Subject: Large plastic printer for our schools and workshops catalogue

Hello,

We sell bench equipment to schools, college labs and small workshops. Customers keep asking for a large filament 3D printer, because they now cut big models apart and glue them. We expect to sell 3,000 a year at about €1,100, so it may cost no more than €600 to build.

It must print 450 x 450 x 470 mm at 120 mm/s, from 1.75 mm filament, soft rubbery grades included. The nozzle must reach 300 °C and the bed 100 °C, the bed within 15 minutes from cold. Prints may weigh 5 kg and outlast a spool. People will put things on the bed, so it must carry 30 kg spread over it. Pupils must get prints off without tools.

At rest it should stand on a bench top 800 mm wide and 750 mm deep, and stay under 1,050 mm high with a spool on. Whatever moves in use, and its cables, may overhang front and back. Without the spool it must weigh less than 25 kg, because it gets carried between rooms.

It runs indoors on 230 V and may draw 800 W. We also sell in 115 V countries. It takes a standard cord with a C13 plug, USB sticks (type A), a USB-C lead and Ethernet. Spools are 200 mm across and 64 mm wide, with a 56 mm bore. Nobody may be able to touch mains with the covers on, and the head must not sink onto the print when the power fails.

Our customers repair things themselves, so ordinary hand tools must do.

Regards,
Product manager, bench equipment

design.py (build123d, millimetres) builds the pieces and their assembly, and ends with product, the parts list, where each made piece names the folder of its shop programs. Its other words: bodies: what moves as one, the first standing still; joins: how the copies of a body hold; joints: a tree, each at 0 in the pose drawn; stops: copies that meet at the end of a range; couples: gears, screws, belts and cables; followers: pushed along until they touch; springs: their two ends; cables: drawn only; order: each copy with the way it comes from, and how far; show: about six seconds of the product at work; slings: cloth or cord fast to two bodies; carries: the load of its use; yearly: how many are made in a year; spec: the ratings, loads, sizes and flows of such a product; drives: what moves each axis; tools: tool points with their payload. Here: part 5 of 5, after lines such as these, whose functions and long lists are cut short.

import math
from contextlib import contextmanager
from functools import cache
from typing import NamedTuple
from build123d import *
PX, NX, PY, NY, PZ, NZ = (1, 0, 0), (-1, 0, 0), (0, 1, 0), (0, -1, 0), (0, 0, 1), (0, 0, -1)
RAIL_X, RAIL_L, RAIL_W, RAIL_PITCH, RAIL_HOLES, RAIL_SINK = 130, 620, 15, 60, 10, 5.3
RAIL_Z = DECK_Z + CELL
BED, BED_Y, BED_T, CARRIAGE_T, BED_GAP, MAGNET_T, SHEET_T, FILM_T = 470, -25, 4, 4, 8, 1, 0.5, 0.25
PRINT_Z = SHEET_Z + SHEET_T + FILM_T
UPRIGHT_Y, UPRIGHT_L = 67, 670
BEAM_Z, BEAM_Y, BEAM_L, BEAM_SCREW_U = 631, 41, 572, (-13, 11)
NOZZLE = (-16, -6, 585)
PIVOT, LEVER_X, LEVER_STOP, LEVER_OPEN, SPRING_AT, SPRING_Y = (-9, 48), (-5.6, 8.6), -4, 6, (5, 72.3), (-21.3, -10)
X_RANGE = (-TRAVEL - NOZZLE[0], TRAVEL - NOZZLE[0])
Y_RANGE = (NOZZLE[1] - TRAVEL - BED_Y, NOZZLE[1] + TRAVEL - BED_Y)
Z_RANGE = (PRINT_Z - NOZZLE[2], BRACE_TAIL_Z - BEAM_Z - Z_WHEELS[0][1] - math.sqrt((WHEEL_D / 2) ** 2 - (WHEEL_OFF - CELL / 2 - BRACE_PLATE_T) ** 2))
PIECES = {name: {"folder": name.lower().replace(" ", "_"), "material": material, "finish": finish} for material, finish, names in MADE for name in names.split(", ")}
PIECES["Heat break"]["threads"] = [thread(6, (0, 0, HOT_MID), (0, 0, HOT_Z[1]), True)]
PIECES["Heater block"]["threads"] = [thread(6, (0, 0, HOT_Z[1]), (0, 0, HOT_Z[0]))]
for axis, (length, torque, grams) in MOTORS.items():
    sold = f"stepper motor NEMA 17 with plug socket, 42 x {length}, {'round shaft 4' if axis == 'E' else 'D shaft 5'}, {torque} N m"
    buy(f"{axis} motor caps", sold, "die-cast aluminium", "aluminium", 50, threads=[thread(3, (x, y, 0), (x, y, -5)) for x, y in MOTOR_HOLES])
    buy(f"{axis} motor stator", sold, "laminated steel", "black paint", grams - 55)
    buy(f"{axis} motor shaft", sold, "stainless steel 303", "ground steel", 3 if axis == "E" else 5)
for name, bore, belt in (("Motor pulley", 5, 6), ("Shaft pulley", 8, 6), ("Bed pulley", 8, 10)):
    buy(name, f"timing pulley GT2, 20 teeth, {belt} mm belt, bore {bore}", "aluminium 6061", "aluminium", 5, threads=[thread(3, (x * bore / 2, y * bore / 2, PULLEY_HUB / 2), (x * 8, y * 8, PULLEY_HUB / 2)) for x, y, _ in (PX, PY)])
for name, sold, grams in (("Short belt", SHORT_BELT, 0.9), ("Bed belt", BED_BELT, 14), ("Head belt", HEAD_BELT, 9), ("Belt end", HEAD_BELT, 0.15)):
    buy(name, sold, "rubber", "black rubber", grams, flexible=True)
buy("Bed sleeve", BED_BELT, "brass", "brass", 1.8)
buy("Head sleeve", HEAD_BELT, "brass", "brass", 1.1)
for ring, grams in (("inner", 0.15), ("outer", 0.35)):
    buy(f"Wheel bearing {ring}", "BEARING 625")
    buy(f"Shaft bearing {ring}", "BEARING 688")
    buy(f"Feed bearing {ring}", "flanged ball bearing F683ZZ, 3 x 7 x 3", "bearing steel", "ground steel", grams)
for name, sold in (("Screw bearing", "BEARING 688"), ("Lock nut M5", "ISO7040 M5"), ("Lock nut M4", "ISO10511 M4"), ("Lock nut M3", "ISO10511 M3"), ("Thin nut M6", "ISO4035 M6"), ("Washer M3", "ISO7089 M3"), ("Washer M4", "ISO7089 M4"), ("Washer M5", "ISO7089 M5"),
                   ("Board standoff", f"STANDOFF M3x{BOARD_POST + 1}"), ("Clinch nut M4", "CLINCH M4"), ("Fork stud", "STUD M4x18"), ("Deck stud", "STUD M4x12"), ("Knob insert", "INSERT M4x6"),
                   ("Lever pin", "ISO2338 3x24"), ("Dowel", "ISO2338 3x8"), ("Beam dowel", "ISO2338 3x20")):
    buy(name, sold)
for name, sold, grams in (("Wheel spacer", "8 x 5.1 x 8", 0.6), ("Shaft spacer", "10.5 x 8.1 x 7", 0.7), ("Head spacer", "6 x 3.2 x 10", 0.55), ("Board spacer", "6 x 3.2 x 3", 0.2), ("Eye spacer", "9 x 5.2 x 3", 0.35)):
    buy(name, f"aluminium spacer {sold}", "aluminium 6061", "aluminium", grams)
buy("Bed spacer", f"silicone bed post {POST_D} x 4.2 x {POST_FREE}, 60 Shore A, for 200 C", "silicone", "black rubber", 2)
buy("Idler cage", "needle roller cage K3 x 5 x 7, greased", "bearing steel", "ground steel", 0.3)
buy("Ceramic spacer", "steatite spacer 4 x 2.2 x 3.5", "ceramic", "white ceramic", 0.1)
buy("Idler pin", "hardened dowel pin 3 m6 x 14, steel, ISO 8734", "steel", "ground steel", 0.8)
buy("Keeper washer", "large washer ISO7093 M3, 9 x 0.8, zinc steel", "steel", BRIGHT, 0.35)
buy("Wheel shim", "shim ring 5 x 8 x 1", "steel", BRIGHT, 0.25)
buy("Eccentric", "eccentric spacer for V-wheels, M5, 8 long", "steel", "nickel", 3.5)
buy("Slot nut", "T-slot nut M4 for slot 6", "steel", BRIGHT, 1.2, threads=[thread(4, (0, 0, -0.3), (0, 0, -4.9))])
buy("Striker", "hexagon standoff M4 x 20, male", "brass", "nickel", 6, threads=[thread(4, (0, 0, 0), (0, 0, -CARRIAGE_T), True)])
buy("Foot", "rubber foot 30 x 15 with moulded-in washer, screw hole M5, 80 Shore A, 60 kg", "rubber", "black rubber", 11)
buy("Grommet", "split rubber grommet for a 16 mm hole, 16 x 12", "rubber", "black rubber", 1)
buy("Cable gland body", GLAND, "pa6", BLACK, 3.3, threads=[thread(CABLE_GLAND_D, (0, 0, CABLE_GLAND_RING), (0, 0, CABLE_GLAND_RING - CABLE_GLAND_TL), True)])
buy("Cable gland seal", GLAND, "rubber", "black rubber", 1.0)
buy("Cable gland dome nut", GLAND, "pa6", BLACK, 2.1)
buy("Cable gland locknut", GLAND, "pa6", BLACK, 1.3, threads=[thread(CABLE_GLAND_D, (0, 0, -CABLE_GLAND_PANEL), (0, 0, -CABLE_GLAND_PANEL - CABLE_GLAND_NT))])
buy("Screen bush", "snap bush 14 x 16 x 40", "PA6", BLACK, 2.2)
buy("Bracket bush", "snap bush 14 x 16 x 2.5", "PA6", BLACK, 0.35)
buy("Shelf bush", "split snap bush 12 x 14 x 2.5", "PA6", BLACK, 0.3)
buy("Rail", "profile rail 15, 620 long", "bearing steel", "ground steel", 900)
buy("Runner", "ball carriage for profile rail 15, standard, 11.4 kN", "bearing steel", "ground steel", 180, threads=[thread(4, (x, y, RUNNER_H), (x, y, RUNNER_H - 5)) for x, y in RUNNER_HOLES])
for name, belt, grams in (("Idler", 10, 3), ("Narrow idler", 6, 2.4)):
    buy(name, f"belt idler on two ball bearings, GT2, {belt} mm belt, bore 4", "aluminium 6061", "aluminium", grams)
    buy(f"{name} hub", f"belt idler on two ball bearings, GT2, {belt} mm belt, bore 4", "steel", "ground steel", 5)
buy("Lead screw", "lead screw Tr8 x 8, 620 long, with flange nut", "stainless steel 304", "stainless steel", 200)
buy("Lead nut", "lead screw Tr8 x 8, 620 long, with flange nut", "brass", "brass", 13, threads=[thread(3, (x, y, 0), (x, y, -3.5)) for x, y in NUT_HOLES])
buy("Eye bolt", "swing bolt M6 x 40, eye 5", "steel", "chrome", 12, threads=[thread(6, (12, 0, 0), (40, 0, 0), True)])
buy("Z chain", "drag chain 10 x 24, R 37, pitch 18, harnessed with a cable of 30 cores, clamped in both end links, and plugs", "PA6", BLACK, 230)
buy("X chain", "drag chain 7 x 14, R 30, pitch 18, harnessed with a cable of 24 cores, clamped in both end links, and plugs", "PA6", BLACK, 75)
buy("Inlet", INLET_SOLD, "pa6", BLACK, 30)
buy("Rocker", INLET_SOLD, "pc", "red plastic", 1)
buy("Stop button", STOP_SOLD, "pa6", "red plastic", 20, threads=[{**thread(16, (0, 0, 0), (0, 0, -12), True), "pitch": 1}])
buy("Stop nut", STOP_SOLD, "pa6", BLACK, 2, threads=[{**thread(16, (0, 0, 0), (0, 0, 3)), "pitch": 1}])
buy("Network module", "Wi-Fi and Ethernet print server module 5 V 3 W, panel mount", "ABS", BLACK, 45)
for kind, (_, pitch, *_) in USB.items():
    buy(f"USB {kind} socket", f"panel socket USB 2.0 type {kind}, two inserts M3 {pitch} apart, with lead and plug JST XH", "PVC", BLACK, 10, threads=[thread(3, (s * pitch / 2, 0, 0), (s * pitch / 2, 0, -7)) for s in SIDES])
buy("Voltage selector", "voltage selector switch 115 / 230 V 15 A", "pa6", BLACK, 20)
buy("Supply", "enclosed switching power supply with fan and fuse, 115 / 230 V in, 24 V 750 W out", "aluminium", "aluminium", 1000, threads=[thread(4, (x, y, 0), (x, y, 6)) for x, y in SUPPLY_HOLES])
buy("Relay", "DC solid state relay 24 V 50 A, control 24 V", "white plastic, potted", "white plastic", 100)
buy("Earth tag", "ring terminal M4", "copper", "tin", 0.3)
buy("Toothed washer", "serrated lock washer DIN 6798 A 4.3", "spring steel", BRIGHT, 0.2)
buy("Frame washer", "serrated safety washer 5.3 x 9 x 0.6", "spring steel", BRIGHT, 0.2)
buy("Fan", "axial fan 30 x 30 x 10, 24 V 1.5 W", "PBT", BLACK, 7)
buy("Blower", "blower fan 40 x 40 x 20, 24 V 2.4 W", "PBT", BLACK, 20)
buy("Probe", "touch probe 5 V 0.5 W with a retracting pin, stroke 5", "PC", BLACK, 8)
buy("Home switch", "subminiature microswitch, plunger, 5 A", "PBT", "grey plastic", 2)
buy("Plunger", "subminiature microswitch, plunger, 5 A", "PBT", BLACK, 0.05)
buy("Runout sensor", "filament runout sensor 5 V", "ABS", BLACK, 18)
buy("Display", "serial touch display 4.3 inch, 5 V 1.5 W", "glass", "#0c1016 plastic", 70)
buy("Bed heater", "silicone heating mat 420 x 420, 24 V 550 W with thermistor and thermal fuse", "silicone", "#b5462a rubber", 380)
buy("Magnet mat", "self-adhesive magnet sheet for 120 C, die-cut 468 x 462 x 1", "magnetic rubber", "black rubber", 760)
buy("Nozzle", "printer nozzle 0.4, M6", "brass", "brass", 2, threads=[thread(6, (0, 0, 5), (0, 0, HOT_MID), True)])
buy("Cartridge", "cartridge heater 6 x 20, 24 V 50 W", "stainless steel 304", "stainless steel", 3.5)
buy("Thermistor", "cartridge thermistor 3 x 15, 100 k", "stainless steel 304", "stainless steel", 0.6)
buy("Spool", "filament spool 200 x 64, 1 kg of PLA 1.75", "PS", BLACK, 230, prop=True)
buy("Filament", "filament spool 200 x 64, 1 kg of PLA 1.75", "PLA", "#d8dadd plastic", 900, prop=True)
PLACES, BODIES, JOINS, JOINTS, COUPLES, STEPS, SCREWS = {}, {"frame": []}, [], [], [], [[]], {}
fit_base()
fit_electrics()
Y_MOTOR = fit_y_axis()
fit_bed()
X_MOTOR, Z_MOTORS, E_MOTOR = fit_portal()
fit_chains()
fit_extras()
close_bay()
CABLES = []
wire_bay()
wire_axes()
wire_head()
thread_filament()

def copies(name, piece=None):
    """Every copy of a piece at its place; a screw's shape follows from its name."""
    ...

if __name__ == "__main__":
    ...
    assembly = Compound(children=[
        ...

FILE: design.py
        *copies("Tapping screw 2.9x6.5"),  # Tapping screw 2.9x6.5
        *copies("Tapping screw 2.9x13"),  # Tapping screw 2.9x13
        *copies("Button screw M4x8"),  # Button screw M4x8
        *copies("Button screw M3x6"),  # Button screw M3x6
        *copies("Cap screw M5x20"),  # Cap screw M5x20
        *copies("Cap screw M4x14"),  # Cap screw M4x14
        *copies("Set screw M3x4"),  # Set screw M3x4
        *copies("Cap screw M3x25"),  # Cap screw M3x25
        *copies("Button screw M4x30"),  # Button screw M4x30
        *copies("Cap screw M2x20"),  # Cap screw M2x20
        *copies("Button screw M3x10"),  # Button screw M3x10
        *copies("Tapping screw 2.9x16"),  # Tapping screw 2.9x16
        *copies("Countersunk screw M4x25"),  # Countersunk screw M4x25
        *copies("Countersunk screw M3x8"),  # Countersunk screw M3x8
        *copies("Cap screw M3x4"),  # Cap screw M3x4
        *copies("Cap screw M5x55"),  # Cap screw M5x55
        *copies("Button screw M5x30"),  # Button screw M5x30
        *copies("Button screw M3x12"),  # Button screw M3x12
        *copies("Button screw M3x25"),  # Button screw M3x25
        *copies("Cap screw M3x8"),  # Cap screw M3x8
        *copies("Cap screw M3x35"),  # Cap screw M3x35
        *copies("Set screw M3x3"),  # Set screw M3x3
        *copies("Cap screw M2x16"),  # Cap screw M2x16
        *copies("Set screw M3x6"),  # Set screw M3x6
        *copies("Button screw M3x22"),  # Button screw M3x22
        *copies("Cap screw M2x5"),  # Cap screw M2x5
        *copies("Button screw M3x30"),  # Button screw M3x30
        *copies("Button screw M5x40"),  # Button screw M5x40
        *copies("Cap screw M2x10"),  # Cap screw M2x10
        *copies("Tapping screw 2.9x9.5"),  # Tapping screw 2.9x9.5
        *copies("Set screw M4x6"),  # Set screw M4x6
        *copies("Cap screw M5x25"),  # Cap screw M5x25
        *copies("Button screw M5x10"),  # Button screw M5x10
        *copies("Button screw M5x20"),  # Button screw M5x20
        *copies("Button screw M4x40"),  # Button screw M4x40
    ])

product = {
    "name": "Large filament printer 450 x 450 x 470",
    "yearly": 3000,
    "pieces": PIECES,
    "bodies": BODIES,
    "joins": JOINS,
    "joints": [
        {"name": "Y", "type": "slide", "on": "frame", "moves": "bed", "at": (0, BED_Y, RAIL_Z + RAIL_W / 2), "axis": PY, "range": Y_RANGE},
        {"name": "Z", "type": "slide", "on": "frame", "moves": "beam", "at": (0, UPRIGHT_Y, BEAM_Z), "axis": PZ, "range": Z_RANGE},
        {"name": "X", "type": "slide", "on": "beam", "moves": "head", "at": (NOZZLE[0], BEAM_Y, BEAM_Z), "axis": PX, "range": X_RANGE},
        *JOINTS,
    ],
    # In use the probe ends Z's way down, with the nozzle 0.1 over the sheet, and the firmware ends the travels that have no switch; these are the hard ends
    "stops": [{"joint": joint, "at": at, "between": pair} for joint, at, pair in [
        ("Y", Y_RANGE[0], ["Belt anchor-1", "Tensioner-1"]), ("Y", Y_RANGE[1], ["Striker-1", "Home switch-1"]),
        ("Z", Z_RANGE[0], ["Nozzle-1", "Print film-1"]), ("Z", Z_RANGE[1], ["Wheel-5", "Brace plate-1"]),
        ("X", X_RANGE[0], ["Head plate-1", "Home switch-2"]), ("X", X_RANGE[1], ["Head plate-1", "Idler cover-1"]),
        ("lever", 0, ["Lever-1", "Extruder body-1"]), ("lever", LEVER_OPEN, ["Lever-1", "Extruder body-1"])]],
    "couples": COUPLES,
    "followers": [{"joint": "Y plunger", "between": ["Plunger-1", "Striker-1"], "toward": -1}, {"joint": "X plunger", "between": ["Plunger-2", "Head plate-1"], "toward": -1}],
    # Rated is half the holding torque: over a pitch radius of 6.37, over a lead of 8 at 35 %, or through 3.5 : 1, which pushes the filament with 85 N.
    "drives": [
        {"joint": "Y", "by": Y_MOTOR[::2], "rated": 51, "peak": 100, "speed": 120},
        *[{"joint": "Z", "by": parts[::2], "rated": 57, "peak": 115, "speed": 10} for parts in Z_MOTORS],
        {"joint": "X", "by": X_MOTOR[::2], "rated": 20, "peak": 40, "speed": 120},
        {"joint": "feed", "by": E_MOTOR[::2], "rated": 0.31, "peak": 0.63, "speed": 630},
    ],
    "tools": [{"on": "Nozzle-1", "at": NOZZLE, "payload_kg": 0}, {"on": "Print film-1", "at": (0, BED_Y, PRINT_Z), "payload_kg": 30}],
    "springs": [{"copy": "Lever spring-1", **{end: [body, (NOZZLE[0] + SPRING_AT[0], NOZZLE[1] + y, NOZZLE[2] + SPRING_AT[1])] for end, body, y in zip(("from", "to"), ("head", "lever"), SPRING_Y)}}],
    "slings": [["Z chain-1", "frame", "beam"], ["X chain-1", "beam", "head"]],
    # Mains, 230 V and 5 A or 115 V and 11 A while the bed warms, stays inside the closed bay: inlet with fuse and switch -> supply.
    #   A machine for 100 to 120 V leaves with the fuse of 15 A and a cord for 15 A.
    #   The selector sets the supply's input range only; set wrongly, it opens the supply's own fuse.
    # Earth: inlet -> a stud of its own in the deck; two more studs, with one wire each, -> supply and left member, and by toothed washers the other members and the bottom cover.
    # 24 V, 23 A from the supply -> relay -> bed heater, 550 W, by two cores of 4 mm2.
    # 24 V, 4 A from the supply -> stop button (it cuts drives and heaters, as the relay opens without the board) -> main board: five drivers TMC2226 (2 A) for the motors X 0.8 A, Y 1.2 A, left and right Z 0.9 A and extruder 0.7 A;
    #   transistors for the cartridge (2.1 A), the blower, the head's fan and the relay; the bay's fan runs all the time.
    # 5 V, 3 A from the board's step-down converter: screen, network module, probe, runout sensor, USB stick. 3.3 V, 1 A: controller, thermistors, X and Y switch.
    # X motor, X switch and the head's 24 cores run in the Z chain's loom, the head's go on in the X chain's to the head board, which feeds motor, cartridge, thermistor, fans and probe.
    # That loom has keyed, latched plugs.
    # Leads of two cores end in JST plugs that keep 24 V and signals apart: fans and blower PH, 2 ways; relay and the head's thermistor PH, 3 ways with the middle one empty;
    #   home switches and the bed's thermistor (main board) and the cartridge (head board) XH, 2 ways.
    # The bed's sleeve holds the heater's cores and the thermistor's, all at 24 V or less, between a gland and a clamp. The steppers run open loop, without encoders or brakes. The last line is the filament.
    "cables": CABLES,
    "order": STEPS[0],
    "carries": [{"on": ["Print film-1"], "newtons": 300}],
    "show": [
        {"move": {"Z": Z_RANGE[0] + 0.3, "X": -150, "Y": -130}, "seconds": 1.8},
        *[{"move": {**corner, "feed": 240 * k}, "seconds": 0.8, "steady": True} for k, corner in enumerate(({"X": 180}, {"Y": 170}, {"X": -150}, {"Y": -130}), 1)],
        {"move": {"Z": 0, "X": 0, "Y": 0}, "seconds": 1.6},
    ],
    "spec": {"grams": 22510, "volts": 230, "watts": 734, "hot": {"Cartridge-1": 300, "Bed heater-1": 100}},
}
